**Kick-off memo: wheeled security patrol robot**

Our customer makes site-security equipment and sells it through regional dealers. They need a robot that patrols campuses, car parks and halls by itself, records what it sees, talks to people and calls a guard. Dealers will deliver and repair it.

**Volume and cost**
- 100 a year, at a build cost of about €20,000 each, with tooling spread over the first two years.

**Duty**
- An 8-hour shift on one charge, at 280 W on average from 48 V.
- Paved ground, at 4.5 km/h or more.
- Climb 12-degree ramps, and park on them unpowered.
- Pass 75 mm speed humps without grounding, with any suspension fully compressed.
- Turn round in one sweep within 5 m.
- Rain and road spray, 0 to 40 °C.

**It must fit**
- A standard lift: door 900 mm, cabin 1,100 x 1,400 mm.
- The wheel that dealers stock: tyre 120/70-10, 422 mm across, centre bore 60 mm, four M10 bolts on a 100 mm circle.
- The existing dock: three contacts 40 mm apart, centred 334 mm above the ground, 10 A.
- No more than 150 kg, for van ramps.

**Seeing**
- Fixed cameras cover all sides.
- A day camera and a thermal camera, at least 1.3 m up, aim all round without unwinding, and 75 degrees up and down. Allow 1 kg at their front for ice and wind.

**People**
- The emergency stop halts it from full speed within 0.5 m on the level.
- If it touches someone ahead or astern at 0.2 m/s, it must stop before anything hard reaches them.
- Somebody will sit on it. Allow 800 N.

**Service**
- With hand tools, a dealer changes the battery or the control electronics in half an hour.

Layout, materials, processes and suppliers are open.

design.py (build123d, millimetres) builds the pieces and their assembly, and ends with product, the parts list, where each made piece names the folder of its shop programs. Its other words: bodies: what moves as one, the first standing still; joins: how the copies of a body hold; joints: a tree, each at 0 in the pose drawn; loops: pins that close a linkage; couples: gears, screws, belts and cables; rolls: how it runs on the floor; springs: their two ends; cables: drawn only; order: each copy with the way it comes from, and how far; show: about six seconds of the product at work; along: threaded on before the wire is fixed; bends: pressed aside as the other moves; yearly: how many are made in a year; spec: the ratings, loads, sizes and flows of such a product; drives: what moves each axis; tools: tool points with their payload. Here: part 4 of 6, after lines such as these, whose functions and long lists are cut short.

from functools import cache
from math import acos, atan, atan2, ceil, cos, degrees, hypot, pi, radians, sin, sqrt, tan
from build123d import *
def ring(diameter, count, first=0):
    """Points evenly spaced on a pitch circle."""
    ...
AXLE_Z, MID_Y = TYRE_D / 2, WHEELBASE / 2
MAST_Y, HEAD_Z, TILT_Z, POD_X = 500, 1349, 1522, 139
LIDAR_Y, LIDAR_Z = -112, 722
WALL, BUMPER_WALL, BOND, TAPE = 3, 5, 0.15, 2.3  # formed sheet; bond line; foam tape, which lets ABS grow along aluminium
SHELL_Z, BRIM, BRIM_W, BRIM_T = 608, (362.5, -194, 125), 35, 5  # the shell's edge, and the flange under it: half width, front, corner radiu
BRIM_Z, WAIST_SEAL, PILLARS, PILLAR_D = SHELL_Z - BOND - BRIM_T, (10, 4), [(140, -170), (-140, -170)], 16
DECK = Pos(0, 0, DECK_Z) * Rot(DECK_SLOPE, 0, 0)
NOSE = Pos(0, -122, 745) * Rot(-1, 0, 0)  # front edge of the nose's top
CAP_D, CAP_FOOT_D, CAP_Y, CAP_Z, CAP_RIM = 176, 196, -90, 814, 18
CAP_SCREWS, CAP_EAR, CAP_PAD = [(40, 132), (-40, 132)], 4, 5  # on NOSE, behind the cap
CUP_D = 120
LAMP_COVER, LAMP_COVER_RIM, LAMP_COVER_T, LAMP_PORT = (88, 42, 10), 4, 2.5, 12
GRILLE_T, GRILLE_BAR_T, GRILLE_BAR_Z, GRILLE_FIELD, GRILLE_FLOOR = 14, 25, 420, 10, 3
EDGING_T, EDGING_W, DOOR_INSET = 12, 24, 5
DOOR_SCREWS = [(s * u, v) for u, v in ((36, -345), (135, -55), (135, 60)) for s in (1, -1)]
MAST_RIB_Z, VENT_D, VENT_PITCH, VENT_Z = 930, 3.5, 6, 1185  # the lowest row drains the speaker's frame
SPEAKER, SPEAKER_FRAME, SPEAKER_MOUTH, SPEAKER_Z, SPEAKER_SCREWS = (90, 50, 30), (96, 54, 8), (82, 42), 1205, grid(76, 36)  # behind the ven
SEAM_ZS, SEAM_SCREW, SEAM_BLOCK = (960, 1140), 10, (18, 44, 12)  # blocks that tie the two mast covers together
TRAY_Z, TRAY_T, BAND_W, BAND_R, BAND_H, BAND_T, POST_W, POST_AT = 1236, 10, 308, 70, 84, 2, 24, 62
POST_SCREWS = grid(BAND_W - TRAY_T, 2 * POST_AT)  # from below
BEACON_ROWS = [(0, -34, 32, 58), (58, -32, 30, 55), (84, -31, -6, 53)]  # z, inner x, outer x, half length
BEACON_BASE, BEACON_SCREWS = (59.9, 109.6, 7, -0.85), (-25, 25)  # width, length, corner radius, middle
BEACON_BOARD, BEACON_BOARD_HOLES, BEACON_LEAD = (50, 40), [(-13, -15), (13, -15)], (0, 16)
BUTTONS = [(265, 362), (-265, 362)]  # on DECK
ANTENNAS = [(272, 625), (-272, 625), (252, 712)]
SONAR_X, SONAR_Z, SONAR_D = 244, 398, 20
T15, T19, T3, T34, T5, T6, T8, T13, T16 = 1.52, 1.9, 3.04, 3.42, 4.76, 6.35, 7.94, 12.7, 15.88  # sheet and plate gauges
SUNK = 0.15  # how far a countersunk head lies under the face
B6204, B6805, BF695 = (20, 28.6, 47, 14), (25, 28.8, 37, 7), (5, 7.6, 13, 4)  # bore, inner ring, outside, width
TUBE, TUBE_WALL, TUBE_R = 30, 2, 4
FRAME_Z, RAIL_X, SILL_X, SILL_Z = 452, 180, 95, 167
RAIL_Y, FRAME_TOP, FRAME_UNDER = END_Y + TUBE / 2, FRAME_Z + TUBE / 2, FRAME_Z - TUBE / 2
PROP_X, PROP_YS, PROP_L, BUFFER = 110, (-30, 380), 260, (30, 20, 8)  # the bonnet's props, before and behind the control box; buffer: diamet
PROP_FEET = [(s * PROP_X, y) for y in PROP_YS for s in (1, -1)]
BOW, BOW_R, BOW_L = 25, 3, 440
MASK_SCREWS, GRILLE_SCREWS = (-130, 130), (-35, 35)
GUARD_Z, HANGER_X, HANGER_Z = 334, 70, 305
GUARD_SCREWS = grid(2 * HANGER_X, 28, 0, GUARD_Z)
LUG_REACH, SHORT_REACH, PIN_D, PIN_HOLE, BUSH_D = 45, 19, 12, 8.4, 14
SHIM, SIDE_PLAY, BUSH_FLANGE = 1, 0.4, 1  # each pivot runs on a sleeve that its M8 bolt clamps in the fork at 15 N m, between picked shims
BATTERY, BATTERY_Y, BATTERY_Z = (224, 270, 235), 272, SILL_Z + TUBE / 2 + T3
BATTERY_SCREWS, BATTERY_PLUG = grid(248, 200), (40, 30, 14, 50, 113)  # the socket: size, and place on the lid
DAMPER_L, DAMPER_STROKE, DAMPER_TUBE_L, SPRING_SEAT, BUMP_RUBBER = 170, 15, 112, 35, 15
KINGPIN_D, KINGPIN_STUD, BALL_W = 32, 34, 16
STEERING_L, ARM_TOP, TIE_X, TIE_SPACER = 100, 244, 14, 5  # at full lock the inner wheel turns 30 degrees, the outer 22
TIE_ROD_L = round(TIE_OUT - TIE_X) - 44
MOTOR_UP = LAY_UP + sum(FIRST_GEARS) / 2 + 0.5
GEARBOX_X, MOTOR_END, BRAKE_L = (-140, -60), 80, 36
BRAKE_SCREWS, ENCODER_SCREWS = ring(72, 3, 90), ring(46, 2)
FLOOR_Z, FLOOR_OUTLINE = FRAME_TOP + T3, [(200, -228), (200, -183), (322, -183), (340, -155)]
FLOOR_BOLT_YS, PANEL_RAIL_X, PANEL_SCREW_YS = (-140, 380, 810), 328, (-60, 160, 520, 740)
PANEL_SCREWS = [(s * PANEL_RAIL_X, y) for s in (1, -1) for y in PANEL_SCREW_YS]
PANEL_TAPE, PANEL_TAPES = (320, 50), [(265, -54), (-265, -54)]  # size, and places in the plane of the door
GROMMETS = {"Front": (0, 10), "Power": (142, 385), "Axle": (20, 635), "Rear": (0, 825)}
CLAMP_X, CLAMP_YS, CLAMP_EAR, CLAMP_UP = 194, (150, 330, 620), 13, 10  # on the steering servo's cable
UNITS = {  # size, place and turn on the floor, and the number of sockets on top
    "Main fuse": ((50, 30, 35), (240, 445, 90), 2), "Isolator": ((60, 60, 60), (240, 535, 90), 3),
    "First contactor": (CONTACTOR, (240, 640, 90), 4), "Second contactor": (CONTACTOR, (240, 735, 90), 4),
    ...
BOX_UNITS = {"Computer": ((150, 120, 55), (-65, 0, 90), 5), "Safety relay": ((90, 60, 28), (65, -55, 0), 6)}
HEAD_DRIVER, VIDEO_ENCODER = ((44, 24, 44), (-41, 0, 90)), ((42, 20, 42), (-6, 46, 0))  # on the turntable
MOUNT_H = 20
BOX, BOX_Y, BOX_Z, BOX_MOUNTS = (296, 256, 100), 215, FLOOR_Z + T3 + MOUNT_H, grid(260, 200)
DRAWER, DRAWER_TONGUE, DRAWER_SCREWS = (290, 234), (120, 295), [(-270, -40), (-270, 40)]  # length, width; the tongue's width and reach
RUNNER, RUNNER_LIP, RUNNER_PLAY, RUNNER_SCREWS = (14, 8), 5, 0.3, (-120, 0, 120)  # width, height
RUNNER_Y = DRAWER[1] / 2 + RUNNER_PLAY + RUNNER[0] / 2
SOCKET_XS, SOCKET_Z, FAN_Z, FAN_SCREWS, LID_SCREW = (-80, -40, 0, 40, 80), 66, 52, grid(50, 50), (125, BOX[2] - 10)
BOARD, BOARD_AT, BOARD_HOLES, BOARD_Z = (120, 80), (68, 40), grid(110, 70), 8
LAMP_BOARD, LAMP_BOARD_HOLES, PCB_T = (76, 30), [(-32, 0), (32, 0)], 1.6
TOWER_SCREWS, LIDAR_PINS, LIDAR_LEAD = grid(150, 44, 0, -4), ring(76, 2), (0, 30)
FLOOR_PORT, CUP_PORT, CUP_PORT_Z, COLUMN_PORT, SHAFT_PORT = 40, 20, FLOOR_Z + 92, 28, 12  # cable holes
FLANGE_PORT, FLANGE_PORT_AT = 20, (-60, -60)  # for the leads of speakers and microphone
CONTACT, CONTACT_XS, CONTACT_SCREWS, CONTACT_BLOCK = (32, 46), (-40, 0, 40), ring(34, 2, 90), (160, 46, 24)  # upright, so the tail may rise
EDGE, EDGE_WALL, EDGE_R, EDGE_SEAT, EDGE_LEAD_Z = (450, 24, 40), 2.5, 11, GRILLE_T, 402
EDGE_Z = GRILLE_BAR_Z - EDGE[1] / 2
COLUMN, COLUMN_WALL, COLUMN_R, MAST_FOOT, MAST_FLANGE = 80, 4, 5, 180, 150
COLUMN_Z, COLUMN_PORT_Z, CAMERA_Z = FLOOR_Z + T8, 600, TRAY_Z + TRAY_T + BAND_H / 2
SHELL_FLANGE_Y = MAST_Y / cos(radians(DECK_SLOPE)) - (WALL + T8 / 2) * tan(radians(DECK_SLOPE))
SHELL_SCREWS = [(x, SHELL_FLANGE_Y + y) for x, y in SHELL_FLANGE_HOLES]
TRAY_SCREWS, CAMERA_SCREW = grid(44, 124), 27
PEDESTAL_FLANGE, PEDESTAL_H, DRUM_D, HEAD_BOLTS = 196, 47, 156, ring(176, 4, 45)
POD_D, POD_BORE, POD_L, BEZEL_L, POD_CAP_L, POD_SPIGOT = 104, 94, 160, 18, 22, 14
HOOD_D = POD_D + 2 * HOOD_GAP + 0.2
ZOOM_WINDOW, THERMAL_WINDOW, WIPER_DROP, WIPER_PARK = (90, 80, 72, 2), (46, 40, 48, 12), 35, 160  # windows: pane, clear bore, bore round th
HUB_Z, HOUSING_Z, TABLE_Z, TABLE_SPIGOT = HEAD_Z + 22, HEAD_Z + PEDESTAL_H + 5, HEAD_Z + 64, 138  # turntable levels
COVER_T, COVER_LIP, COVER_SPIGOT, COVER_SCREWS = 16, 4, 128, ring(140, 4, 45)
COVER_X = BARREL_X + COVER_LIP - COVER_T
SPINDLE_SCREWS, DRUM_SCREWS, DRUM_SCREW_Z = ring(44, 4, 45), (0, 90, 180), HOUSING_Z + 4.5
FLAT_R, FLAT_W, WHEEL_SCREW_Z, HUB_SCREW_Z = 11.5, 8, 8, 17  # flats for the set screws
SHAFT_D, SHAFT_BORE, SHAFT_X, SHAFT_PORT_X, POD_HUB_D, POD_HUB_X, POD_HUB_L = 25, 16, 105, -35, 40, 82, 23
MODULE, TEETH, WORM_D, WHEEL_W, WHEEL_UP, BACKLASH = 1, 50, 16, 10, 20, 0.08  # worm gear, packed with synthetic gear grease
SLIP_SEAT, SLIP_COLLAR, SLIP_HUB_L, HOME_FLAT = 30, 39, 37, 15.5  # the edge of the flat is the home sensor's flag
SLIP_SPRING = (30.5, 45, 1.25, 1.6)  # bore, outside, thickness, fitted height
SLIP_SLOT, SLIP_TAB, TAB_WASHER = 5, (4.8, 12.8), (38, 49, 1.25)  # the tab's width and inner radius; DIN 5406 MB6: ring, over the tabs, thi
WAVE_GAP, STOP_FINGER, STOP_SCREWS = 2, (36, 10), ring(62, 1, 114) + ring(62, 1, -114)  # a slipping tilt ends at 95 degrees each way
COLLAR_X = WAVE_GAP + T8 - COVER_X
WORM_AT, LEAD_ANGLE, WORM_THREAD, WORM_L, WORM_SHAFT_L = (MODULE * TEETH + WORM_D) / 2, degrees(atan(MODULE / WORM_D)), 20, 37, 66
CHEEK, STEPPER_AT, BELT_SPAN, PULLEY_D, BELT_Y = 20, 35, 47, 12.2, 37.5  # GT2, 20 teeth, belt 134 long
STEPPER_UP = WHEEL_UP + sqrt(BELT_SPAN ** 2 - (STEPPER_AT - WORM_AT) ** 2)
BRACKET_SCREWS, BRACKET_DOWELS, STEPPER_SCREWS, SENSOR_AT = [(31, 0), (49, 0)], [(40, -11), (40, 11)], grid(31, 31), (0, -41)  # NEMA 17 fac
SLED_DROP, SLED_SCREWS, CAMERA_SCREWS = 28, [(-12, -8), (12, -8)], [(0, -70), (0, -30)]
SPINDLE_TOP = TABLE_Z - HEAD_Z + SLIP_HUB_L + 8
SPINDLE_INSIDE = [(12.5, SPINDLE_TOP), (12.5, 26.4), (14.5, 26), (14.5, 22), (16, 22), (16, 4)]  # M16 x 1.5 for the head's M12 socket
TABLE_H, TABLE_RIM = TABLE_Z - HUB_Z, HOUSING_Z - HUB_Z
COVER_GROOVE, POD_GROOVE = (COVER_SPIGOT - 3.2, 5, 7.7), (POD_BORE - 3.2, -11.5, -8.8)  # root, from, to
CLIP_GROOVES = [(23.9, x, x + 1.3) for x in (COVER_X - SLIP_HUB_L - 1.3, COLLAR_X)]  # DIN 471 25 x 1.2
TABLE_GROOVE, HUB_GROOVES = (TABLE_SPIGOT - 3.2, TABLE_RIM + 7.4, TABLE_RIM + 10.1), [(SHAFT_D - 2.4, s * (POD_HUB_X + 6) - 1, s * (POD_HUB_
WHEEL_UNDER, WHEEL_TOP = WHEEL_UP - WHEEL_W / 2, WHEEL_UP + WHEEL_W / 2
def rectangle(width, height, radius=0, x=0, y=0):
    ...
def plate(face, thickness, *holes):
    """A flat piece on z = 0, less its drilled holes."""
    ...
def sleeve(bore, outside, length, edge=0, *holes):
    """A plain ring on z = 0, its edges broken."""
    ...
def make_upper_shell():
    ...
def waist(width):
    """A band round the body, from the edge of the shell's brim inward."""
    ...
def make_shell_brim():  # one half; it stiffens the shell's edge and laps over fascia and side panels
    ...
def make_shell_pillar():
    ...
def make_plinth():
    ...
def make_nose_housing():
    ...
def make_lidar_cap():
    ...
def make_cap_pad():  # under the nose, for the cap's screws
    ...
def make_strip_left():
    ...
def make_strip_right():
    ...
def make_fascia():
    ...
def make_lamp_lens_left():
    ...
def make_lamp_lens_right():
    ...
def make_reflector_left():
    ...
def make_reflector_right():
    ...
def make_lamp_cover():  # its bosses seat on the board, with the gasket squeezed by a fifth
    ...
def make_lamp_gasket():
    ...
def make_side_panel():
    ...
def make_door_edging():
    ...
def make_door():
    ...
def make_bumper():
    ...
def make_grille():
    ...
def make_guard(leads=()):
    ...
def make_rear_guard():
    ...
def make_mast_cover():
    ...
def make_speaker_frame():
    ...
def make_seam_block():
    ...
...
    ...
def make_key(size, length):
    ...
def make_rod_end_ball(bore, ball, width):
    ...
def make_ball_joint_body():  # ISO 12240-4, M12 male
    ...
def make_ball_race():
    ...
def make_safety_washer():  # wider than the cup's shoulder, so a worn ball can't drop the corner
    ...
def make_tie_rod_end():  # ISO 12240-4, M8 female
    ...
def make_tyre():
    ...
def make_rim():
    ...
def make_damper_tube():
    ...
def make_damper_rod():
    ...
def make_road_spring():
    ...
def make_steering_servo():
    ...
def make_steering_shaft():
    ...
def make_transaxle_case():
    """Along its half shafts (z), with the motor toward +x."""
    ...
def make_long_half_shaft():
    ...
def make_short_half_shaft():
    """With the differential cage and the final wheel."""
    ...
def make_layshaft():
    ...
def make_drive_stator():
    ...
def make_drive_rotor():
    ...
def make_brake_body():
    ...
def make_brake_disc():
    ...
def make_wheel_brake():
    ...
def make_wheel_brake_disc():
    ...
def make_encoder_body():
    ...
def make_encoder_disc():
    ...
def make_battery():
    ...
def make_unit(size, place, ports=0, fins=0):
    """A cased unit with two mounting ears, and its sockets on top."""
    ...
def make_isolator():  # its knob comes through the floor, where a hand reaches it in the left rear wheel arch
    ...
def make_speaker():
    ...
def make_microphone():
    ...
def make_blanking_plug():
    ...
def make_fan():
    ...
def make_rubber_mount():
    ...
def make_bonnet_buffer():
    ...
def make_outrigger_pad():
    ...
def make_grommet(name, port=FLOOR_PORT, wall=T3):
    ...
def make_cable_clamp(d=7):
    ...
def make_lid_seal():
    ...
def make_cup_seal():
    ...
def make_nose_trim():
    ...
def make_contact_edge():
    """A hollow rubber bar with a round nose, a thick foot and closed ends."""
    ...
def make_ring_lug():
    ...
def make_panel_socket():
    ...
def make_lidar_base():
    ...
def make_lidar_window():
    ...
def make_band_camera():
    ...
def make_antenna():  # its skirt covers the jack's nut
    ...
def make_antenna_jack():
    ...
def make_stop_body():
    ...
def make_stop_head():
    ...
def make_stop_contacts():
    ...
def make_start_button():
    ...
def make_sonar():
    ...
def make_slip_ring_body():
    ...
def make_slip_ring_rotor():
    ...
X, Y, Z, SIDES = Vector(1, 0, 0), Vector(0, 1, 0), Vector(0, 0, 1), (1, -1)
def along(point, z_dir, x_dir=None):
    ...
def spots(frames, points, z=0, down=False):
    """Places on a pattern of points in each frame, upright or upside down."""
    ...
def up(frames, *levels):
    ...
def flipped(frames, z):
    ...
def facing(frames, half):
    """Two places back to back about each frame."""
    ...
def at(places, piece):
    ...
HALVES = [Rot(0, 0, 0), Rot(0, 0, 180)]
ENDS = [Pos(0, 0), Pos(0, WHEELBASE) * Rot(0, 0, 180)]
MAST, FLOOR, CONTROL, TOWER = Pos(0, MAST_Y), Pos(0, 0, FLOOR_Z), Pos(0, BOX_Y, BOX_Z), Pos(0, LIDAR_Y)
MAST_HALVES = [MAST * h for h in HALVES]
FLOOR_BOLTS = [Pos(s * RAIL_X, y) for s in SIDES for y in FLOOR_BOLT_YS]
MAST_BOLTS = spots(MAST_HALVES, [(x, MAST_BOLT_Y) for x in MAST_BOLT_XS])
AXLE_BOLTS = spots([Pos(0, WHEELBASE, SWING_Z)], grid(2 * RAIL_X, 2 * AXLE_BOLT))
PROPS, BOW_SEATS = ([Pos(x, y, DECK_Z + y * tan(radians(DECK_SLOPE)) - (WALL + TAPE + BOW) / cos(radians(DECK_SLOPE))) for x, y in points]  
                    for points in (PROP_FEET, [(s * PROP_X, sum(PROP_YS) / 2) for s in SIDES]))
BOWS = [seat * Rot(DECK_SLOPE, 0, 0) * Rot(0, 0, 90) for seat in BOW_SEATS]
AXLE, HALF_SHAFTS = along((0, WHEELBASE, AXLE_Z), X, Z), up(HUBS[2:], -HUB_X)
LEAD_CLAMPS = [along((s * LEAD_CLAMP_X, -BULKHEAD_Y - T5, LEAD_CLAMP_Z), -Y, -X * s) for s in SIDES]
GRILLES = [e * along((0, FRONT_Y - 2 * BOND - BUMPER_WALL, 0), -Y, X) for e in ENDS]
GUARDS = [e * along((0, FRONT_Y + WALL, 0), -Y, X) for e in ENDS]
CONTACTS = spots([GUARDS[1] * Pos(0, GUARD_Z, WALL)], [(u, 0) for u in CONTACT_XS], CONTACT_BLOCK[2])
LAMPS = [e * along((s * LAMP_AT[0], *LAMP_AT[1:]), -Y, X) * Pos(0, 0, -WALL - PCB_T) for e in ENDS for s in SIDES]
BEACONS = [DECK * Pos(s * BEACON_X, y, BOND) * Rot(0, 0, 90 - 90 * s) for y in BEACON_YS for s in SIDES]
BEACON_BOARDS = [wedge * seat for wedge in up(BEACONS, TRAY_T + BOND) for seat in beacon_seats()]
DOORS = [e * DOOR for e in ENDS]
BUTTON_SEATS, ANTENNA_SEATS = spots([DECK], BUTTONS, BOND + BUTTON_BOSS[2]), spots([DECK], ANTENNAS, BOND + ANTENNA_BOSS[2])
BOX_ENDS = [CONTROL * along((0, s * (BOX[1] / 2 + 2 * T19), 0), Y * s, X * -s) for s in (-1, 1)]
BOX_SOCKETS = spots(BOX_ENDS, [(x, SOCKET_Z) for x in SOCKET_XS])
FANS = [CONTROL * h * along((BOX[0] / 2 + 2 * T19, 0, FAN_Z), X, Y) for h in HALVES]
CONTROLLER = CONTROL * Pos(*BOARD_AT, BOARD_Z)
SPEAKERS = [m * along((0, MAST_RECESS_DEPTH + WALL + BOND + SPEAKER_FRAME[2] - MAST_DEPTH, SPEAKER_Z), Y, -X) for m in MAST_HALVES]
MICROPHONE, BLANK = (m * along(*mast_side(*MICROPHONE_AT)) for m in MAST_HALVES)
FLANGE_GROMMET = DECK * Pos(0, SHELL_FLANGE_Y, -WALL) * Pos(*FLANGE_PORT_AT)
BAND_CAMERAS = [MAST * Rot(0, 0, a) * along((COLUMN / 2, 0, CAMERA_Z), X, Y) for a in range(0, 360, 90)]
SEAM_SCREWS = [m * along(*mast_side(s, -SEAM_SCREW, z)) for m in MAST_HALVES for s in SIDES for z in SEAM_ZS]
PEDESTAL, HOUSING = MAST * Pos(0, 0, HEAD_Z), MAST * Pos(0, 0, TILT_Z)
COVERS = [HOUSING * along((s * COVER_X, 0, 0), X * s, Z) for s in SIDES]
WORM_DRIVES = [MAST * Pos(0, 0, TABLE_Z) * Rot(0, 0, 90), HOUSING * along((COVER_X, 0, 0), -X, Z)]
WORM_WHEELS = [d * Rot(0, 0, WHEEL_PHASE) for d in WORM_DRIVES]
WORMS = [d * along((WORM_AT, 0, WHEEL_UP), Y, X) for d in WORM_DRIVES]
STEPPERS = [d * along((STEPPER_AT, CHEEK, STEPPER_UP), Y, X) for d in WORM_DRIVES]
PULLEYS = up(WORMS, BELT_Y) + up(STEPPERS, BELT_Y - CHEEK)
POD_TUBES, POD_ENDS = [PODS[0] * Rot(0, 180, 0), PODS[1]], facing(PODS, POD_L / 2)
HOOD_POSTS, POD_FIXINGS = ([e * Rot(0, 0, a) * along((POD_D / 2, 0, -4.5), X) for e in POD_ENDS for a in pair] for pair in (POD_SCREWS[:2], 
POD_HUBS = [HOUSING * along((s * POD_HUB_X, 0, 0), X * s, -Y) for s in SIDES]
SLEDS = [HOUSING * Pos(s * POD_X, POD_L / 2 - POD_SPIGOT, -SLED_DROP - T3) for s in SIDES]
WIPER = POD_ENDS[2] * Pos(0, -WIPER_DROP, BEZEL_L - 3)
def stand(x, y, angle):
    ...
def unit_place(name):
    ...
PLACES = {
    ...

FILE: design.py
    "Drive stator": [AXLE * Pos(MOTOR_UP, 0)],
    "Drive rotor": [AXLE * Pos(MOTOR_UP, 0)],
    "Brake body": [AXLE * Pos(MOTOR_UP, 0, MOTOR_END)],
    "Brake disc": [AXLE * Pos(MOTOR_UP, 0, MOTOR_END)],
    "Brake screw": spots([AXLE * Pos(MOTOR_UP, 0)], BRAKE_SCREWS, MOTOR_END + BRAKE_L),
    "Encoder body": [AXLE * Pos(MOTOR_UP, 0, MOTOR_END + BRAKE_L)],
    "Encoder disc": [AXLE * Pos(MOTOR_UP, 0, MOTOR_END + BRAKE_L)],
    "Encoder screw": spots([AXLE * Pos(MOTOR_UP, 0)], ENCODER_SCREWS, MOTOR_END + BRAKE_L + 2),
    "Axle bolt": up(AXLE_BOLTS, TUBE / 2),
    # supply and control
    "Battery": [Pos(0, BATTERY_Y, BATTERY_Z)],
    "Battery screw": spots([Pos(0, BATTERY_Y)], BATTERY_SCREWS, BATTERY_Z + 3),
    "Large clinch nut": spots([Pos(0, BATTERY_Y)], BATTERY_SCREWS, BATTERY_Z - T3, True) + spots([Pos(0, BOX_Y)], DRAWER_SCREWS, FRAME_TOP, True),
    "Floor": [Pos(0, 0, FRAME_TOP)],
    "Floor bolt": up(FLOOR_BOLTS, FLOOR_Z),
    "Floor nut": flipped(FLOOR_BOLTS, FRAME_UNDER),
    "Floor clinch nut": spots([FLOOR], floor_screws() + runner_screws(), -T3, True),
    "Medium clinch nut": spots([FLOOR], PANEL_SCREWS, T3) + spots([TOWER], TOWER_SCREWS, FRAME_TOP, True),
    "Front grommet": [FLOOR * Pos(*GROMMETS["Front"])],
    "Power grommet": [FLOOR * Pos(*GROMMETS["Power"])],
    "Axle grommet": [FLOOR * Pos(*GROMMETS["Axle"])],
    "Rear grommet": [FLOOR * Pos(*GROMMETS["Rear"])],
    "Cable clamp": spots([FLOOR], [(CLAMP_X, y) for y in CLAMP_YS]),
    "Lead clamp": LEAD_CLAMPS,
    "Lead clamp screw": spots(LEAD_CLAMPS, [(CLAMP_EAR, 0)], 2),
    "Column grommet": [MAST * along((0, -COLUMN / 2, COLUMN_PORT_Z), -Y, X)],
    "Cup grommet": [TOWER * along((0, CUP_D / 2, CUP_PORT_Z), Y, X)],
    "Main fuse": [unit_place("Main fuse")],
    "Isolator": [unit_place("Isolator")],
    "Contactor": [unit_place("First contactor"), unit_place("Second contactor")],
    "Motor controller": [unit_place("Motor controller")],
    "Head converter": [unit_place("Head converter")],
    "Body converter": [unit_place("Body converter")],
    "Fuse box": [unit_place("Fuse box")],
    "Video recorder": [unit_place("Video recorder")],
    "Amplifier": [unit_place("Amplifier")],
    "Router": [unit_place("Router")],
    "Satellite receiver": [unit_place("Satellite receiver")],
    "Junction box": [unit_place(f"{name} junction") for name in ("Front", "Rear", "Deck", "Mast")],
    "Computer": [unit_place("Computer")],
    "Safety relay": [unit_place("Safety relay")],
    "Ethernet switch": [unit_place("Ethernet switch")],
    "Speaker": SPEAKERS,
    "Unit screw": spots([FLOOR], floor_screws(), 2) + spots([CONTROL], box_screws(), T19 + 2),
    "Drawer runner": [FLOOR * Pos(0, BOX_Y) * h * along((-DRAWER[0] / 2, RUNNER_Y, 0), X, Y) for h in HALVES],
    "Runner screw": spots([FLOOR], runner_screws(), RUNNER[1]),
    "Box drawer": [FLOOR * Pos(0, BOX_Y)],
    "Drawer stud": spots([Pos(0, BOX_Y)], BOX_MOUNTS, FLOOR_Z),
    "Drawer screw": spots([Pos(0, BOX_Y)], DRAWER_SCREWS, FLOOR_Z + T3),
    "Rubber mount": spots([CONTROL], BOX_MOUNTS, -MOUNT_H),
    "Control box": [CONTROL],
    "Box screw": spots([CONTROL], BOX_MOUNTS, T19),
    "Box lid": flipped([CONTROL], BOX[2] + T19),
    "Lid gasket": flipped([CONTROL], BOX[2]),
    "Lid screw": spots(BOX_ENDS, [(s * LID_SCREW[0], LID_SCREW[1]) for s in SIDES], T19 + 0.1),
    "Panel socket": BOX_SOCKETS,
    "Socket nut": flipped(BOX_SOCKETS, -T19),
    "Fan": FANS,
    "Fan screw": spots(FANS, FAN_SCREWS, 15),
    "Controller board": [CONTROLLER],
    "Standoff": spots([CONTROLLER], BOARD_HOLES, -BOARD_Z),
    "Clinch nut": spots(FANS, FAN_SCREWS, -T19, True) + spots(BOX_ENDS, [(s * LID_SCREW[0], LID_SCREW[1]) for s in SIDES], -T19, True) + spots([CONTROL], box_screws(), 0, True),
    "Board screw": spots([CONTROLLER], BOARD_HOLES, PCB_T),
    "Contact block": [GUARDS[1] * Pos(0, GUARD_Z, WALL)],
    "Charging strip": CONTACTS,
    "Strip screw": spots(CONTACTS, CONTACT_SCREWS, T5 - SUNK),
    "Terminal screw": up(CONTACTS, T5 - SUNK),
    "Ring lug": flipped(CONTACTS, 0),
    "Terminal nut": flipped(CONTACTS, -1),
    # lidar
    "Lidar foot": up([TOWER], FLOOR_Z),
    "Lidar cup": up([TOWER], FLOOR_Z + T5),
    "Lidar seat": up([TOWER], LIDAR_Z - T8),
    "Foot screw": spots([TOWER], TOWER_SCREWS, FLOOR_Z + T5),
    "Lidar dowel": spots([TOWER], LIDAR_PINS, LIDAR_Z - 7.5),
    "Lidar base": up([TOWER], LIDAR_Z),
    "Lidar window": up([TOWER], LIDAR_Z),
    "Lidar screw": flipped([TOWER], LIDAR_Z - T8),
    # body
    "Fascia": ENDS,
    "Headlight lens left": ENDS[:1],
    "Headlight lens right": ENDS[:1],
    "Tail lens right": ENDS[1:],
    "Tail lens left": ENDS[1:],
    "Reflector left": ENDS,
    "Reflector right": ENDS,
    "Lamp board": LAMPS,
    "Lamp screw": spots(BEACON_BOARDS, BEACON_BOARD_HOLES, PCB_T),
    "Lamp gasket": flipped(LAMPS, PCB_T),
    "Lamp cover": flipped(LAMPS, 0),
    "Lamp grommet": flipped(LAMPS, -LAMP_COVER[2]),
    "Lamp cover screw": spots(LAMPS, LAMP_BOARD_HOLES, -LAMP_COVER[2], True),
    "Bumper": ENDS,
    "Sonar": spots(GRILLES, [(s * SONAR_X, SONAR_Z) for s in SIDES], -0.3),
    "Mask screw": spots(GRILLES, [(x, FRAME_Z) for x in MASK_SCREWS], -BOND),
    "Grille": GRILLES,
    "Grille screw": spots(GRILLES, [(x, FRAME_Z) for x in GRILLE_SCREWS], GRILLE_FLOOR),
    "Contact edge": spots(GRILLES, [(0, EDGE_Z)], EDGE_SEAT + BOND),
    "Mask nut": spots(GUARDS, [(x, FRAME_Z) for x in MASK_SCREWS + GRILLE_SCREWS], -TUBE, True),
    "Guard": GUARDS[:1],
    "Rear guard": GUARDS[1:],
    "Guard screw": spots(GUARDS[:1], GUARD_SCREWS, WALL),
    "Block screw": spots(GUARDS[1:], GUARD_SCREWS, WALL + CONTACT_BLOCK[2] - SUNK),
    "Guard nut": spots(GUARDS, GUARD_SCREWS, -TUBE, True),
    "Side panel": ENDS,
    "Panel rail": [e * Pos(PANEL_RAIL_X, MID_Y, FLOOR_Z) for e in ENDS],
    "Panel tape": spots(DOORS, PANEL_TAPES, -BOND - WALL - TAPE),
    "Panel screw": spots([FLOOR], PANEL_SCREWS, -T3, True),
    "Door edging": DOORS,
    "Door": up(DOORS, EDGING_T),
    "Door screw": spots(DOORS, DOOR_SCREWS, EDGING_T + WALL),
    "Bonnet prop": up(PROPS, BUFFER[2] - BUFFER[1]),
    "Prop nut": spots([FLOOR], PROP_FEET) + spots([FLOOR], PROP_FEET, -T3, True),
    "Bonnet buffer": up(PROPS, -BUFFER[1]),
    "Bonnet bow": [b * along((-BOW_L / 2, 0, BOW / 2), X, Y) for b in BOWS],
    "Bow tape": up(BOWS, BOW),
    "Upper shell": [Pos()],
    "Shell brim": up(ENDS, BRIM_Z),
    "Waist seal": [Pos(0, 0, BRIM_Z - WAIST_SEAL[1])],
    "Shell pillar": spots(ENDS, PILLARS, FLOOR_Z),
    "Pillar washer": spots(ENDS, PILLARS, BRIM_Z + BRIM_T),
    "Pillar screw": spots(ENDS, PILLARS, BRIM_Z + BRIM_T + 1.6) + spots(ENDS, PILLARS, FRAME_TOP, True),
    "Cup seal": [Pos()],
    "Shell screw": spots([DECK], SHELL_SCREWS, 1.6),
    "Wide washer": spots([DECK], SHELL_SCREWS) + spots([MAST], TRAY_SCREWS, TRAY_Z + TRAY_T),
    "Plinth": [DECK],
    "Nose housing": [Pos()],
    "Nose trim": [Pos()],
    "Lidar cap": [Pos(0, CAP_Y)],
    "Cap pad": up([NOSE], -WALL - BOND - CAP_PAD),
    "Lidar cap screw": spots([NOSE], CAP_SCREWS, CAP_EAR),
    "Strip left": [Pos()],
    "Strip right": [Pos()],
    "Red beacon lens": BEACONS[:2],
    "Blue beacon lens": BEACONS[2:],
    "Beacon base": BEACONS,
    "Beacon wedge": up(BEACONS, TRAY_T + BOND),
    "Red beacon board": BEACON_BOARDS[:4],
    "Blue beacon board": BEACON_BOARDS[4:],
    "Lens screw": [b * along((BEACON_ROWS[0][2] - 0.1, y, TRAY_T / 2), X) for b in BEACONS for y in BEACON_SCREWS],
    "Button boss": spots([DECK], BUTTONS, BOND),
    "Antenna boss": spots([DECK], ANTENNAS[:1], BOND),
    "Right antenna boss": spots([DECK], ANTENNAS[1:2], BOND),
    "Rear antenna boss": spots([DECK], ANTENNAS[2:], BOND),
    "Stop body": BUTTON_SEATS[:1],
    "Stop head": BUTTON_SEATS[:1],
    "Stop contacts": BUTTON_SEATS[:1],
    "Start button": BUTTON_SEATS[1:],
    "Button nut": flipped(BUTTON_SEATS, -WALL),
    "Antenna": ANTENNA_SEATS,
    "Antenna jack": ANTENNA_SEATS,
    "Antenna nut": ANTENNA_SEATS,
    # mast and band
    "Mast foot": up([MAST], FLOOR_Z),
    "Mast column": up([MAST], COLUMN_Z),
    "Mast gusset": [m * along((COLUMN / 2, T5 / 2, COLUMN_Z), -Y, X) for m in MAST_HALVES],
    "Shell flange": [DECK * Pos(0, SHELL_FLANGE_Y, -WALL - T8)],
    "Flange grommet": [FLANGE_GROMMET],
    "Mast flange": [MAST * Pos(0, 0, TRAY_Z - T8), MAST * Pos(0, 0, HEAD_Z - T8) * Rot(0, 0, 90)],
    "Mast bolt": up(MAST_BOLTS, COLUMN_Z),
    "Mast nut": flipped(MAST_BOLTS, FRAME_UNDER),
    "Mast cover": MAST_HALVES,
    "Mast rib": up(MAST_HALVES, MAST_RIB_Z),
    "Speaker frame": up(SPEAKERS, -SPEAKER_FRAME[2]),
    "Speaker screw": spots(SPEAKERS, SPEAKER_SCREWS, 2),
    "Microphone": [MICROPHONE],
    "Microphone nut": flipped([MICROPHONE], -WALL),
    "Blanking plug": [BLANK],
    "Seam block": up(MAST_HALVES, *(z - SEAM_BLOCK[2] / 2 for z in SEAM_ZS)),
    "Seam screw": SEAM_SCREWS,
    "Band tray": up(MAST_HALVES, TRAY_Z),
    "Tray screw": spots([MAST], TRAY_SCREWS, TRAY_Z + TRAY_T + 1.6),
    "Band camera": BAND_CAMERAS,
    "Band camera screw": spots(BAND_CAMERAS, ring(2 * CAMERA_SCREW, 2), 2),
    "Band post": [m * along((BAND_W / 2 - TRAY_T, s * POST_AT, TRAY_Z + TRAY_T), X, Y) for m in MAST_HALVES for s in SIDES],
    "Band window": up(MAST_HALVES, TRAY_Z + TRAY_T),
    "Side window": [m * along((BAND_W / 2 - BAND_T, 0, TRAY_Z + TRAY_T), X, Y) for m in MAST_HALVES],
    "Band lid": [MAST],
    "Post screw": spots([MAST], POST_SCREWS, TRAY_Z, True),
    "Lid seal": up([PEDESTAL], WALL),
    # head
    "Pedestal": [PEDESTAL],
    "Head bolt": spots([PEDESTAL], HEAD_BOLTS, 6),
    "Pan seal": flipped([PEDESTAL], PEDESTAL_H),
    "Pan spindle": [PEDESTAL],
    "Spindle screw": spots([PEDESTAL], SPINDLE_SCREWS, 15),
    "Head socket": flipped([PEDESTAL], SPINDLE_INSIDE[-1][1]),
    "Turntable": up(WORM_DRIVES[:1], -TABLE_H),
    "Table O-ring": up([MAST], HUB_Z + sum(TABLE_GROOVE[1:]) / 2),
    "Head outer ring": up([MAST], HUB_Z, TABLE_Z - B6805[3]) + COVERS,
    "Head inner ring": up([MAST], HUB_Z, TABLE_Z - B6805[3]) + COVERS,
    "Pan spacer": up([MAST], HUB_Z + B6805[3]),
    "Slotted nut": up(WORM_DRIVES[:1], SLIP_HUB_L),
    "Slip ring body": up([PEDESTAL], SPINDLE_TOP),
    "Slip ring rotor": up([PEDESTAL], SPINDLE_TOP),
    "Worm wheel": WORM_WHEELS,
    "Slip hub": WORM_DRIVES,
    "Pressure washer": up(WORM_DRIVES, WHEEL_TOP),
    "Slip spring": up(WORM_DRIVES, WHEEL_TOP + T15),
    "Tab washer": up(WORM_DRIVES, WHEEL_TOP + T15 + SLIP_SPRING[3]),
    "Slip nut": up(WORM_DRIVES, WHEEL_TOP + T15 + SLIP_SPRING[3] + TAB_WASHER[2]),
    "Wheel set screw": [d * along((-FLAT_R - 8, 0, WHEEL_SCREW_Z), -X) for d in WORM_DRIVES],
    "Worm bracket": WORM_DRIVES,
    "Bracket screw": spots(WORM_DRIVES, BRACKET_SCREWS, T34),
    "Bracket dowel": spots(WORM_DRIVES, BRACKET_DOWELS, -5),
    "Worm outer ring": facing(WORMS, CHEEK - 1),
    "Worm inner ring": facing(WORMS, CHEEK - 1),
    "Worm": WORMS,
    "Worm shim": facing(WORMS, WORM_L / 2),
    "Worm shaft": up(WORMS, -24),
    "Worm set screw": [w * along((6.5, 0, 14.2), X) for w in WORMS],
    "Stepper": STEPPERS,
    "Stepper rotor": STEPPERS,
    "Stepper washer": spots(STEPPERS, STEPPER_SCREWS, T34),
    "Stepper screw": spots(STEPPERS, STEPPER_SCREWS, T34 + 0.5),
    "Pulley": PULLEYS,
    "Pulley screw": [p * along((6.5, 0, -7.5), X) for p in PULLEYS],
    "Belt": [d * along((WORM_AT, BELT_Y, WHEEL_UP), Y, (STEPPER_AT - WORM_AT, 0, STEPPER_UP - WHEEL_UP)) for d in WORM_DRIVES],
    "Home sensor": spots(WORM_DRIVES, [SENSOR_AT]),
    "Head driver": [WORM_DRIVES[0] * stand(*HEAD_DRIVER[1])],
    "Video encoder": [WORM_DRIVES[0] * stand(*VIDEO_ENCODER[1])],
    "Sensor screw": spots(WORM_DRIVES, [SENSOR_AT], 2) + spots(WORM_DRIVES[:1], head_unit_screws(), 2),
    "Head housing": [HOUSING],

    "Drum screw": [MAST * Rot(0, 0, a) * along((DRUM_D / 2, 0, DRUM_SCREW_Z), X) for a in DRUM_SCREWS],
    "Side cover": COVERS,
    "Cover O-ring": up(COVERS, sum(COVER_GROOVE[1:]) / 2),
    "Cover screw": spots(COVERS, COVER_SCREWS, COVER_T),
    "Tilt seal": flipped(COVERS, COVER_T),
    "Tilt shaft": up(COVERS[:1], -COVER_X),
    "Shaft grommet": [HOUSING * Pos(SHAFT_PORT_X, 0, SHAFT_D / 2)],
    "Circlip": up(COVERS[:1], *(low + 0.05 - COVER_X for _, low, _ in CLIP_GROOVES)),
    "Stop collar": up(WORM_DRIVES[1:], COVER_X - COLLAR_X),
    "Collar set screw": [HOUSING * along((COLLAR_X - T8 / 2, 0, -FLAT_R - 8), -Z)],
    "Wave washer": flipped(COVERS[1:], 0),
    "Tilt stop screw": spots(COVERS[1:], STOP_SCREWS, 0, True),
    "Hub O-ring": up(COVERS[:1], *((low + high) / 2 - COVER_X for _, low, high in HUB_GROOVES[::-1])),
    "Pod hub": POD_HUBS,
    "Pod set screw": [h * along((FLAT_R + 8, 0, HUB_SCREW_Z), X) for h in POD_HUBS],
    "Pod tube": POD_TUBES,
    "Sun hood": POD_TUBES,
    "Thermal bezel": POD_ENDS[:1],
    "Zoom bezel": POD_ENDS[2:3],
    "Pod cap": POD_ENDS[1::2],
    "Pod O-ring": up(POD_ENDS, sum(POD_GROOVE[1:]) / 2),
    "Hood spacer": HOOD_POSTS,
    "Hood screw": up(HOOD_POSTS, (HOOD_D - POD_D) / 2 + T15),
    "Pod screw": POD_FIXINGS,
    "Camera sled": SLEDS,
    "Sled screw": spots(POD_ENDS[1::2], SLED_SCREWS, -POD_SPIGOT - T3, True),
    "Thermal camera": SLEDS[:1],
    "Zoom camera": SLEDS[1:],
    "Camera screw": spots(SLEDS, CAMERA_SCREWS, 0, True),
    "Thermal window": up(POD_ENDS[:1], BEZEL_L - 3),
    "Zoom window": up(POD_ENDS[2:3], BEZEL_L - 3),
    "Wiper drive": [WIPER],
    "Wiper arm": [WIPER * Rot(0, 0, WIPER_PARK)],
    "Wiper blade": [WIPER * Rot(0, 0, WIPER_PARK)],
}

if __name__ == "__main__":
    assembly = Compound(children=[
        *at(PLACES["Rail"], make_rail()),  # Rail
        *at(PLACES["End tube"], make_end_tube()),  # End tube
        *at(PLACES["Cross tube"], make_cross_tube()),  # Cross tube
        *at(PLACES["Mast tube"], make_mast_tube()),  # Mast tube
        *at(PLACES["Post"], make_post()),  # Post
        *at(PLACES["Cradle tube"], make_cradle_tube()),  # Cradle tube
        *at(PLACES["Outrigger"], make_outrigger()),  # Outrigger
        *at(PLACES["Outrigger pad"], make_outrigger_pad()),  # Outrigger pad
        *at(PLACES["Sill"], make_sill()),  # Sill
        *at(PLACES["Sill tab"], make_sill_tab()),  # Sill tab
        *at(PLACES["Sill bolt"], make_cap_screw(8, 20)),  # Sill bolt
        *at(PLACES["Cradle bolt"], make_cap_screw(8, 50)),  # Cradle bolt
        *at(PLACES["Cradle nut"], make_locknut(8)),  # Cradle nut
        *at(PLACES["Crush sleeve"], make_crush_sleeve()),  # Crush sleeve
        *at(PLACES["Small sleeve"], make_small_sleeve()),  # Small sleeve
        *at(PLACES["Hanger"], make_hanger()),  # Hanger
        *at(PLACES["Bulkhead"], make_bulkhead()),  # Bulkhead
        *at(PLACES["Servo plate"], make_servo_plate()),  # Servo plate
        *at(PLACES["Battery tray"], make_battery_tray()),  # Battery tray
        *at(PLACES["Lug"], make_lug()),  # Lug
        *at(PLACES["Short lug"], make_short_lug()),  # Short lug
        *at(PLACES["Lower wishbone"], make_lower_wishbone()),  # Lower wishbone
        *at(PLACES["Upper wishbone"], make_upper_wishbone()),  # Upper wishbone
        *at(PLACES["Pivot tube"], make_pivot_tube()),  # Pivot tube
        *at(PLACES["Rod end socket"], make_rod_end_socket()),  # Rod end socket
        *at(PLACES["Trailing arm"], make_trailing_arm()),  # Trailing arm
        *at(PLACES["Pivot block"], make_pivot_block()),  # Pivot block
        *at(PLACES["Pivot bush"], make_pivot_bush()),  # Pivot bush
        *at(PLACES["Long sleeve"], make_long_sleeve()),  # Long sleeve
        *at(PLACES["Short sleeve"], make_short_sleeve()),  # Short sleeve
        *at(PLACES["Pivot shim"], sleeve(PIN_HOLE, 20, SHIM)),  # Pivot shim
        *at(PLACES["Long pin"], make_cap_screw(8, 110)),  # Long pin
        *at(PLACES["Short pin"], make_cap_screw(8, 50)),  # Short pin
        *at(PLACES["Pin nut"], make_locknut(8)),  # Pin nut
        *at(PLACES["Ball joint body"], make_ball_joint_body()),  # Ball joint body
        *at(PLACES["Ball joint ball"], make_rod_end_ball(12, 22.23, BALL_W)),  # Ball joint ball
        *at(PLACES["Ball joint nut"], make_thin_nut(12, 18, 6)),  # Ball joint nut
        *at(PLACES["Ball cup"], make_ball_cup()),  # Ball cup
        *at(PLACES["Lower joint race"], make_ball_race()),  # Lower joint race
        *at(PLACES["Lower joint ball"], make_rod_end_ball(12, 22.23, BALL_W)),  # Lower joint ball
        *at(PLACES["Race circlip"], make_race_circlip()),  # Race circlip
        *at(PLACES["Safety washer"], make_safety_washer()),  # Safety washer
        *at(PLACES["Damper tube"], make_damper_tube()),  # Damper tube
        *at(PLACES["Damper rod"], make_damper_rod()),  # Damper rod
        *at(PLACES["Road spring"], make_road_spring()),  # Road spring
        *at(PLACES["Bump rubber"], sleeve(10, 27, BUMP_RUBBER)),  # Bump rubber
        *at(PLACES["Damper spacer"], make_damper_spacer()),  # Damper spacer
        *at(PLACES["Kingpin"], make_kingpin()),  # Kingpin
        *at(PLACES["Stub axle"], make_stub_axle()),  # Stub axle
        *at(PLACES["Steering arm"], make_steering_arm()),  # Steering arm
        *at(PLACES["Kingpin nut"], make_locknut(12)),  # Kingpin nut
        *at(PLACES["Steering servo"], make_steering_servo()),  # Steering servo
        *at(PLACES["Steering shaft"], make_steering_shaft()),  # Steering shaft
        *at(PLACES["Servo screw"], make_cap_screw(5, 12)),  # Servo screw
        *at(PLACES["Drop arm"], make_drop_arm()),  # Drop arm
        *at(PLACES["End washer"], sleeve(5.3, 24, 2)),  # End washer
        *at(PLACES["Tie rod end"], make_tie_rod_end()),  # Tie rod end
        *at(PLACES["Tie rod ball"], make_rod_end_ball(8, 15.88, 12)),  # Tie rod ball
        *at(PLACES["Tie rod"], stepped((8, -TIE_ROD_L, 0))),  # Tie rod
        *at(PLACES["Tie rod nut"], make_thin_nut(8, 13, 4)),  # Tie rod nut
        *at(PLACES["Tie rod spacer"], sleeve(8.2, 11, TIE_SPACER)),  # Tie rod spacer
        *at(PLACES["Inner tie screw"], make_cap_screw(8, 45)),  # Inner tie screw
        *at(PLACES["Outer tie screw"], make_cap_screw(8, 40)),  # Outer tie screw
        *at(PLACES["Tie screw nut"], make_locknut(8)),  # Tie screw nut
        *at(PLACES["Front hub"], make_front_hub()),  # Front hub
        *at(PLACES["Rear hub"], make_rear_hub()),  # Rear hub
        *at(PLACES["Hub outer ring"], make_outer_ring(B6204)),  # Hub outer ring
        *at(PLACES["Hub inner ring"], make_inner_ring(B6204)),  # Hub inner ring
        *at(PLACES["Hub spacer"], make_hub_spacer()),  # Hub spacer
        *at(PLACES["Brake carrier"], make_brake_carrier()),  # Brake carrier
        *at(PLACES["Wheel brake"], make_wheel_brake()),  # Wheel brake
        *at(PLACES["Wheel brake disc"], make_wheel_brake_disc()),  # Wheel brake disc
        *at(PLACES["Wheel brake screw"], make_cap_screw(8, 25)),  # Wheel brake screw
        *at(PLACES["Axle washer"], sleeve(17, 30, 3)),  # Axle washer
        *at(PLACES["Axle nut"], make_locknut(16)),  # Axle nut
        *at(PLACES["Hub key"], make_key(6, 32)),  # Hub key
        *at(PLACES["Rim"], make_rim()),  # Rim
        *at(PLACES["Tyre"], make_tyre()),  # Tyre
        *at(PLACES["Wheel bolt"], make_wheel_bolt()),  # Wheel bolt
        *at(PLACES["Transaxle case"], make_transaxle_case()),  # Transaxle case
        *at(PLACES["Long half shaft"], make_long_half_shaft()),  # Long half shaft
        *at(PLACES["Short half shaft"], make_short_half_shaft()),  # Short half shaft
        *at(PLACES["Layshaft"], make_layshaft()),  # Layshaft
        *at(PLACES["Axle outer ring"], make_outer_ring(B6204)),  # Axle outer ring
        *at(PLACES["Axle inner ring"], make_inner_ring(B6204)),  # Axle inner ring
        *at(PLACES["Axle seal"], make_lip_seal(25, 40, 7)),  # Axle seal
        *at(PLACES["Drive stator"], make_drive_stator()),  # Drive stator
        *at(PLACES["Drive rotor"], make_drive_rotor()),  # Drive rotor
        *at(PLACES["Brake body"], make_brake_body()),  # Brake body
        *at(PLACES["Brake disc"], make_brake_disc()),  # Brake disc
        *at(PLACES["Brake screw"], make_cap_screw(4, 45)),  # Brake screw
        *at(PLACES["Encoder body"], make_encoder_body()),  # Encoder body
        *at(PLACES["Encoder disc"], make_encoder_disc()),  # Encoder disc
        *at(PLACES["Encoder screw"], make_cap_screw(3, 6)),  # Encoder screw
        *at(PLACES["Axle bolt"], make_cap_screw(8, 45)),  # Axle bolt
        *at(PLACES["Battery"], make_battery()),  # Battery
        *at(PLACES["Battery screw"], make_cap_screw(6, 12)),  # Battery screw
        *at(PLACES["Large clinch nut"], make_clinch_nut(6)),  # Large clinch nut
        *at(PLACES["Floor"], make_floor()),  # Floor
        *at(PLACES["Floor bolt"], make_cap_screw(6, 45)),  # Floor bolt
        *at(PLACES["Floor nut"], make_locknut(6)),  # Floor nut
        *at(PLACES["Floor clinch nut"], make_clinch_nut(4)),  # Floor clinch nut
        *at(PLACES["Medium clinch nut"], make_clinch_nut(5)),  # Medium clinch nut
        *at(PLACES["Front grommet"], make_grommet("Front")),  # Front grommet
        *at(PLACES["Power grommet"], make_grommet("Power")),  # Power grommet
        *at(PLACES["Axle grommet"], make_grommet("Axle")),  # Axle grommet
        *at(PLACES["Rear grommet"], make_grommet("Rear")),  # Rear grommet
        *at(PLACES["Cable clamp"], make_cable_clamp()),  # Cable clamp
        *at(PLACES["Lead clamp"], make_cable_clamp(4)),  # Lead clamp
        *at(PLACES["Lead clamp screw"], make_cap_screw(4, 8)),  # Lead clamp screw
        *at(PLACES["Column grommet"], make_grommet("Column", COLUMN_PORT, COLUMN_WALL)),  # Column grommet
        *at(PLACES["Cup grommet"], make_grommet("Cup", CUP_PORT, 4)),  # Cup grommet
        *at(PLACES["Main fuse"], make_unit(*UNITS["Main fuse"])),  # Main fuse
        *at(PLACES["Isolator"], make_isolator()),  # Isolator
        *at(PLACES["Contactor"], make_unit(*UNITS["First contactor"])),  # Contactor
        *at(PLACES["Motor controller"], make_unit(*UNITS["Motor controller"], 9)),  # Motor controller
        *at(PLACES["Head converter"], make_unit(*UNITS["Head converter"], 7)),  # Head converter
        *at(PLACES["Body converter"], make_unit(*UNITS["Body converter"], 7)),  # Body converter
        *at(PLACES["Fuse box"], make_unit(*UNITS["Fuse box"])),  # Fuse box
        *at(PLACES["Video recorder"], make_unit(*UNITS["Video recorder"], 9)),  # Video recorder
        *at(PLACES["Amplifier"], make_unit(*UNITS["Amplifier"], 5)),  # Amplifier
        *at(PLACES["Router"], make_unit(*UNITS["Router"])),  # Router
        *at(PLACES["Satellite receiver"], make_unit(*UNITS["Satellite receiver"])),  # Satellite receiver
        *at(PLACES["Junction box"], make_unit(*UNITS["Front junction"])),  # Junction box
        *at(PLACES["Computer"], make_unit(*BOX_UNITS["Computer"], 11)),  # Computer
        *at(PLACES["Safety relay"], make_unit(*BOX_UNITS["Safety relay"])),  # Safety relay
        *at(PLACES["Ethernet switch"], make_unit(*UNITS["Ethernet switch"])),  # Ethernet switch
        *at(PLACES["Speaker"], make_speaker()),  # Speaker
        *at(PLACES["Unit screw"], make_cap_screw(4, 8)),  # Unit screw
        *at(PLACES["Drawer runner"], make_drawer_runner()),  # Drawer runner
        *at(PLACES["Runner screw"], make_cap_screw(4, 16)),  # Runner screw
        *at(PLACES["Box drawer"], make_box_drawer()),  # Box drawer
        *at(PLACES["Drawer stud"], stepped((6, 0, 10))),  # Drawer stud
        *at(PLACES["Drawer screw"], make_cap_screw(6, 12)),  # Drawer screw
        *at(PLACES["Rubber mount"], make_rubber_mount()),  # Rubber mount
        *at(PLACES["Control box"], make_control_box()),  # Control box
        *at(PLACES["Box screw"], make_cap_screw(6, 8)),  # Box screw
        *at(PLACES["Box lid"], make_box_lid()),  # Box lid
        *at(PLACES["Lid gasket"], make_lid_gasket()),  # Lid gasket
        *at(PLACES["Lid screw"], make_button_screw(4, 8)),  # Lid screw
        *at(PLACES["Panel socket"], make_panel_socket()),  # Panel socket
        *at(PLACES["Socket nut"], make_thin_nut(20, 24, 3)),  # Socket nut
        *at(PLACES["Fan"], make_fan()),  # Fan
        *at(PLACES["Fan screw"], make_cap_screw(4, 20)),  # Fan screw
        *at(PLACES["Controller board"], make_controller_board()),  # Controller board
        *at(PLACES["Standoff"], sleeve(3, 4.2, BOARD_Z)),  # Standoff
        *at(PLACES["Clinch nut"], make_clinch_nut(4)),  # Clinch nut
        *at(PLACES["Board screw"], make_cap_screw(3, 6)),  # Board screw
        *at(PLACES["Contact block"], make_contact_block()),  # Contact block
        *at(PLACES["Charging strip"], make_charging_strip()),  # Charging strip
        *at(PLACES["Strip screw"], make_sunk_screw(4, 16)),  # Strip screw
        *at(PLACES["Terminal screw"], make_sunk_screw(5, 12)),  # Terminal screw
        *at(PLACES["Ring lug"], make_ring_lug()),  # Ring lug
        *at(PLACES["Terminal nut"], make_thin_nut(5, 8, 4.7)),  # Terminal nut
        *at(PLACES["Lidar foot"], make_lidar_foot()),  # Lidar foot
        *at(PLACES["Lidar cup"], make_lidar_cup()),  # Lidar cup
        *at(PLACES["Lidar seat"], make_lidar_seat()),  # Lidar seat
        *at(PLACES["Foot screw"], make_cap_screw(5, 10)),  # Foot screw
        *at(PLACES["Lidar dowel"], stepped((4, 0, 12))),  # Lidar dowel
        *at(PLACES["Lidar base"], make_lidar_base()),  # Lidar base
        *at(PLACES["Lidar window"], make_lidar_window()),  # Lidar window
        *at(PLACES["Lidar screw"], make_cap_screw(6, 16)),  # Lidar screw
        *at(PLACES["Fascia"], make_fascia()),  # Fascia
        *at(PLACES["Headlight lens left"], make_lamp_lens_left()),  # Headlight lens left
        *at(PLACES["Headlight lens right"], make_lamp_lens_right()),  # Headlight lens right
        *at(PLACES["Tail lens right"], make_lamp_lens_left()),  # Tail lens right
        *at(PLACES["Tail lens left"], make_lamp_lens_right()),  # Tail lens left
        *at(PLACES["Reflector left"], make_reflector_left()),  # Reflector left
        *at(PLACES["Reflector right"], make_reflector_right()),  # Reflector right
        *at(PLACES["Lamp board"], make_lamp_board()),  # Lamp board
        *at(PLACES["Lamp screw"], make_tapping_screw(2.9, 9.5)),  # Lamp screw
        *at(PLACES["Lamp gasket"], make_lamp_gasket()),  # Lamp gasket
        *at(PLACES["Lamp cover"], make_lamp_cover()),  # Lamp cover
        *at(PLACES["Lamp grommet"], make_grommet("Lamp", LAMP_PORT, LAMP_COVER_T)),  # Lamp grommet
        *at(PLACES["Lamp cover screw"], make_tapping_screw(2.9, 19)),  # Lamp cover screw
        *at(PLACES["Bumper"], make_bumper()),  # Bumper
        *at(PLACES["Sonar"], make_sonar()),  # Sonar
        *at(PLACES["Mask screw"], make_sunk_screw(6, 50)),  # Mask screw
        *at(PLACES["Grille"], make_grille()),  # Grille
        *at(PLACES["Grille screw"], make_button_screw(6, 50)),  # Grille screw
        *at(PLACES["Contact edge"], make_contact_edge()),  # Contact edge
        *at(PLACES["Mask nut"], make_locknut(6)),  # Mask nut
        *at(PLACES["Guard"], make_guard()),  # Guard
        *at(PLACES["Rear guard"], make_rear_guard()),  # Rear guard
        *at(PLACES["Guard screw"], make_button_screw(6, 45)),  # Guard screw
        *at(PLACES["Block screw"], make_sunk_screw(6, 70)),  # Block screw
        *at(PLACES["Guard nut"], make_locknut(6)),  # Guard nut
        *at(PLACES["Side panel"], make_side_panel()),  # Side panel
        *at(PLACES["Panel rail"], make_panel_rail()),  # Panel rail
        *at(PLACES["Panel tape"], plate(rectangle(*PANEL_TAPE), TAPE)),  # Panel tape
        *at(PLACES["Panel screw"], make_button_screw(5, 10)),  # Panel screw
        *at(PLACES["Door edging"], make_door_edging()),  # Door edging
        *at(PLACES["Door"], make_door()),  # Door
        *at(PLACES["Door screw"], make_tapping_screw(4.2, 13)),  # Door screw
        *at(PLACES["Bonnet prop"], stepped((8, -PROP_L, 0))),  # Bonnet prop
        *at(PLACES["Prop nut"], make_locknut(8)),  # Prop nut
        *at(PLACES["Bonnet buffer"], make_bonnet_buffer()),  # Bonnet buffer
        *at(PLACES["Bonnet bow"], make_bonnet_bow()),  # Bonnet bow
        *at(PLACES["Bow tape"], plate(rectangle(BOW_L, BOW - 2 * BOW_R), TAPE)),  # Bow tape
        *at(PLACES["Upper shell"], make_upper_shell()),  # Upper shell
        *at(PLACES["Shell brim"], make_shell_brim()),  # Shell brim
        *at(PLACES["Waist seal"], plate(waist(WAIST_SEAL[0]), WAIST_SEAL[1])),  # Waist seal
        *at(PLACES["Shell pillar"], make_shell_pillar()),  # Shell pillar
        *at(PLACES["Pillar washer"], sleeve(6.4, 18, 1.6)),  # Pillar washer
        *at(PLACES["Pillar screw"], make_button_screw(6, 16)),  # Pillar screw
        *at(PLACES["Cup seal"], make_cup_seal()),  # Cup seal
        *at(PLACES["Shell screw"], make_button_screw(6, 12)),  # Shell screw
        *at(PLACES["Wide washer"], sleeve(6.4, 18, 1.6)),  # Wide washer
        *at(PLACES["Plinth"], make_plinth()),  # Plinth
        *at(PLACES["Nose housing"], make_nose_housing()),  # Nose housing
        *at(PLACES["Nose trim"], make_nose_trim()),  # Nose trim
        *at(PLACES["Lidar cap"], make_lidar_cap()),  # Lidar cap
        *at(PLACES["Cap pad"], make_cap_pad()),  # Cap pad
        *at(PLACES["Lidar cap screw"], make_tapping_screw(2.9, 13)),  # Lidar cap screw
        *at(PLACES["Strip left"], make_strip_left()),  # Strip left
        *at(PLACES["Strip right"], make_strip_right()),  # Strip right
        *at(PLACES["Red beacon lens"], make_beacon_lens()),  # Red beacon lens
        *at(PLACES["Blue beacon lens"], make_beacon_lens()),  # Blue beacon lens
        *at(PLACES["Beacon base"], make_beacon_base()),  # Beacon base
        *at(PLACES["Beacon wedge"], make_beacon_wedge()),  # Beacon wedge
        *at(PLACES["Red beacon board"], make_beacon_board()),  # Red beacon board
        *at(PLACES["Blue beacon board"], make_beacon_board()),  # Blue beacon board
        *at(PLACES["Lens screw"], make_tapping_screw(2.9, 9.5)),  # Lens screw
        *at(PLACES["Button boss"], make_button_boss()),  # Button boss
        *at(PLACES["Antenna boss"], make_antenna_boss()),  # Antenna boss
        *at(PLACES["Right antenna boss"], make_right_antenna_boss()),  # Right antenna boss
        *at(PLACES["Rear antenna boss"], make_rear_antenna_boss()),  # Rear antenna boss
        *at(PLACES["Stop body"], make_stop_body()),  # Stop body
        *at(PLACES["Stop head"], make_stop_head()),  # Stop head
        *at(PLACES["Stop contacts"], make_stop_contacts()),  # Stop contacts
        *at(PLACES["Start button"], make_start_button()),  # Start button
        *at(PLACES["Button nut"], make_thin_nut(22, 26, 4)),  # Button nut
        *at(PLACES["Antenna"], make_antenna()),  # Antenna
        *at(PLACES["Antenna jack"], make_antenna_jack()),  # Antenna jack
        *at(PLACES["Antenna nut"], make_thin_nut(16, 19, 3)),  # Antenna nut
        *at(PLACES["Mast foot"], make_mast_foot()),  # Mast foot
        *at(PLACES["Mast column"], make_mast_column()),  # Mast column
        *at(PLACES["Mast gusset"], make_mast_gusset()),  # Mast gusset
        *at(PLACES["Shell flange"], make_shell_flange()),  # Shell flange
        *at(PLACES["Flange grommet"], make_grommet("Flange", FLANGE_PORT, T8)),  # Flange grommet
        *at(PLACES["Mast flange"], make_mast_flange()),  # Mast flange
        *at(PLACES["Mast bolt"], make_cap_screw(8, 55)),  # Mast bolt
        *at(PLACES["Mast nut"], make_locknut(8)),  # Mast nut
        *at(PLACES["Mast cover"], make_mast_cover()),  # Mast cover
        *at(PLACES["Mast rib"], make_mast_rib()),  # Mast rib
        *at(PLACES["Speaker frame"], make_speaker_frame()),  # Speaker frame
        *at(PLACES["Speaker screw"], make_tapping_screw(2.9, 9.5)),  # Speaker screw
        *at(PLACES["Microphone"], make_microphone()),  # Microphone
        *at(PLACES["Microphone nut"], make_thin_nut(16, 19, 3)),  # Microphone nut
        *at(PLACES["Blanking plug"], make_blanking_plug()),  # Blanking plug
        *at(PLACES["Seam block"], make_seam_block()),  # Seam block
        *at(PLACES["Seam screw"], make_tapping_screw(2.9, 13)),  # Seam screw
        *at(PLACES["Band tray"], make_band_tray()),  # Band tray
        *at(PLACES["Tray screw"], make_button_screw(6, 20)),  # Tray screw
        *at(PLACES["Band camera"], make_band_camera()),  # Band camera
        *at(PLACES["Band camera screw"], make_cap_screw(4, 8)),  # Band camera screw
        *at(PLACES["Band post"], make_band_post()),  # Band post
        *at(PLACES["Band window"], make_band_window()),  # Band window
        *at(PLACES["Side window"], make_side_window()),  # Side window
        *at(PLACES["Band lid"], make_band_lid()),  # Band lid
        *at(PLACES["Post screw"], make_tapping_screw(4.2, 19)),  # Post screw
        *at(PLACES["Lid seal"], make_lid_seal()),  # Lid seal
        *at(PLACES["Pedestal"], make_pedestal()),  # Pedestal
        *at(PLACES["Head bolt"], make_cap_screw(6, 16)),  # Head bolt
        *at(PLACES["Pan seal"], make_lip_seal(120, 140, 10)),  # Pan seal
        *at(PLACES["Pan spindle"], make_pan_spindle()),  # Pan spindle
        *at(PLACES["Spindle screw"], make_cap_screw(4, 12)),  # Spindle screw
        *at(PLACES["Head socket"], stepped((16, -15, 0), (20, 0, 4))),  # Head socket
        *at(PLACES["Turntable"], make_turntable()),  # Turntable
        *at(PLACES["Table O-ring"], make_o_ring(134)),  # Table O-ring
        *at(PLACES["Head outer ring"], make_outer_ring(B6805)),  # Head outer ring
        *at(PLACES["Head inner ring"], make_inner_ring(B6805)),  # Head inner ring
        *at(PLACES["Pan spacer"], make_pan_spacer()),  # Pan spacer
        *at(PLACES["Slotted nut"], make_slotted_nut(SHAFT_D, 38)),  # Slotted nut
        *at(PLACES["Slip ring body"], make_slip_ring_body()),  # Slip ring body
        *at(PLACES["Slip ring rotor"], make_slip_ring_rotor()),  # Slip ring rotor
        *at(PLACES["Worm wheel"], make_worm_wheel()),  # Worm wheel
        *at(PLACES["Slip hub"], make_slip_hub()),  # Slip hub
        *at(PLACES["Pressure washer"], make_pressure_washer()),  # Pressure washer
        *at(PLACES["Slip spring"], make_disc_spring()),  # Slip spring
        *at(PLACES["Tab washer"], make_tab_washer()),  # Tab washer
        *at(PLACES["Slip nut"], make_slotted_nut(SLIP_SEAT, 45)),  # Slip nut
        *at(PLACES["Wheel set screw"], make_set_screw(4, 8)),  # Wheel set screw
        *at(PLACES["Worm bracket"], make_worm_bracket()),  # Worm bracket
        *at(PLACES["Bracket screw"], make_cap_screw(4, 10)),  # Bracket screw
        *at(PLACES["Bracket dowel"], stepped((3, 0, 8))),  # Bracket dowel
        *at(PLACES["Worm outer ring"], make_flanged_ring()),  # Worm outer ring
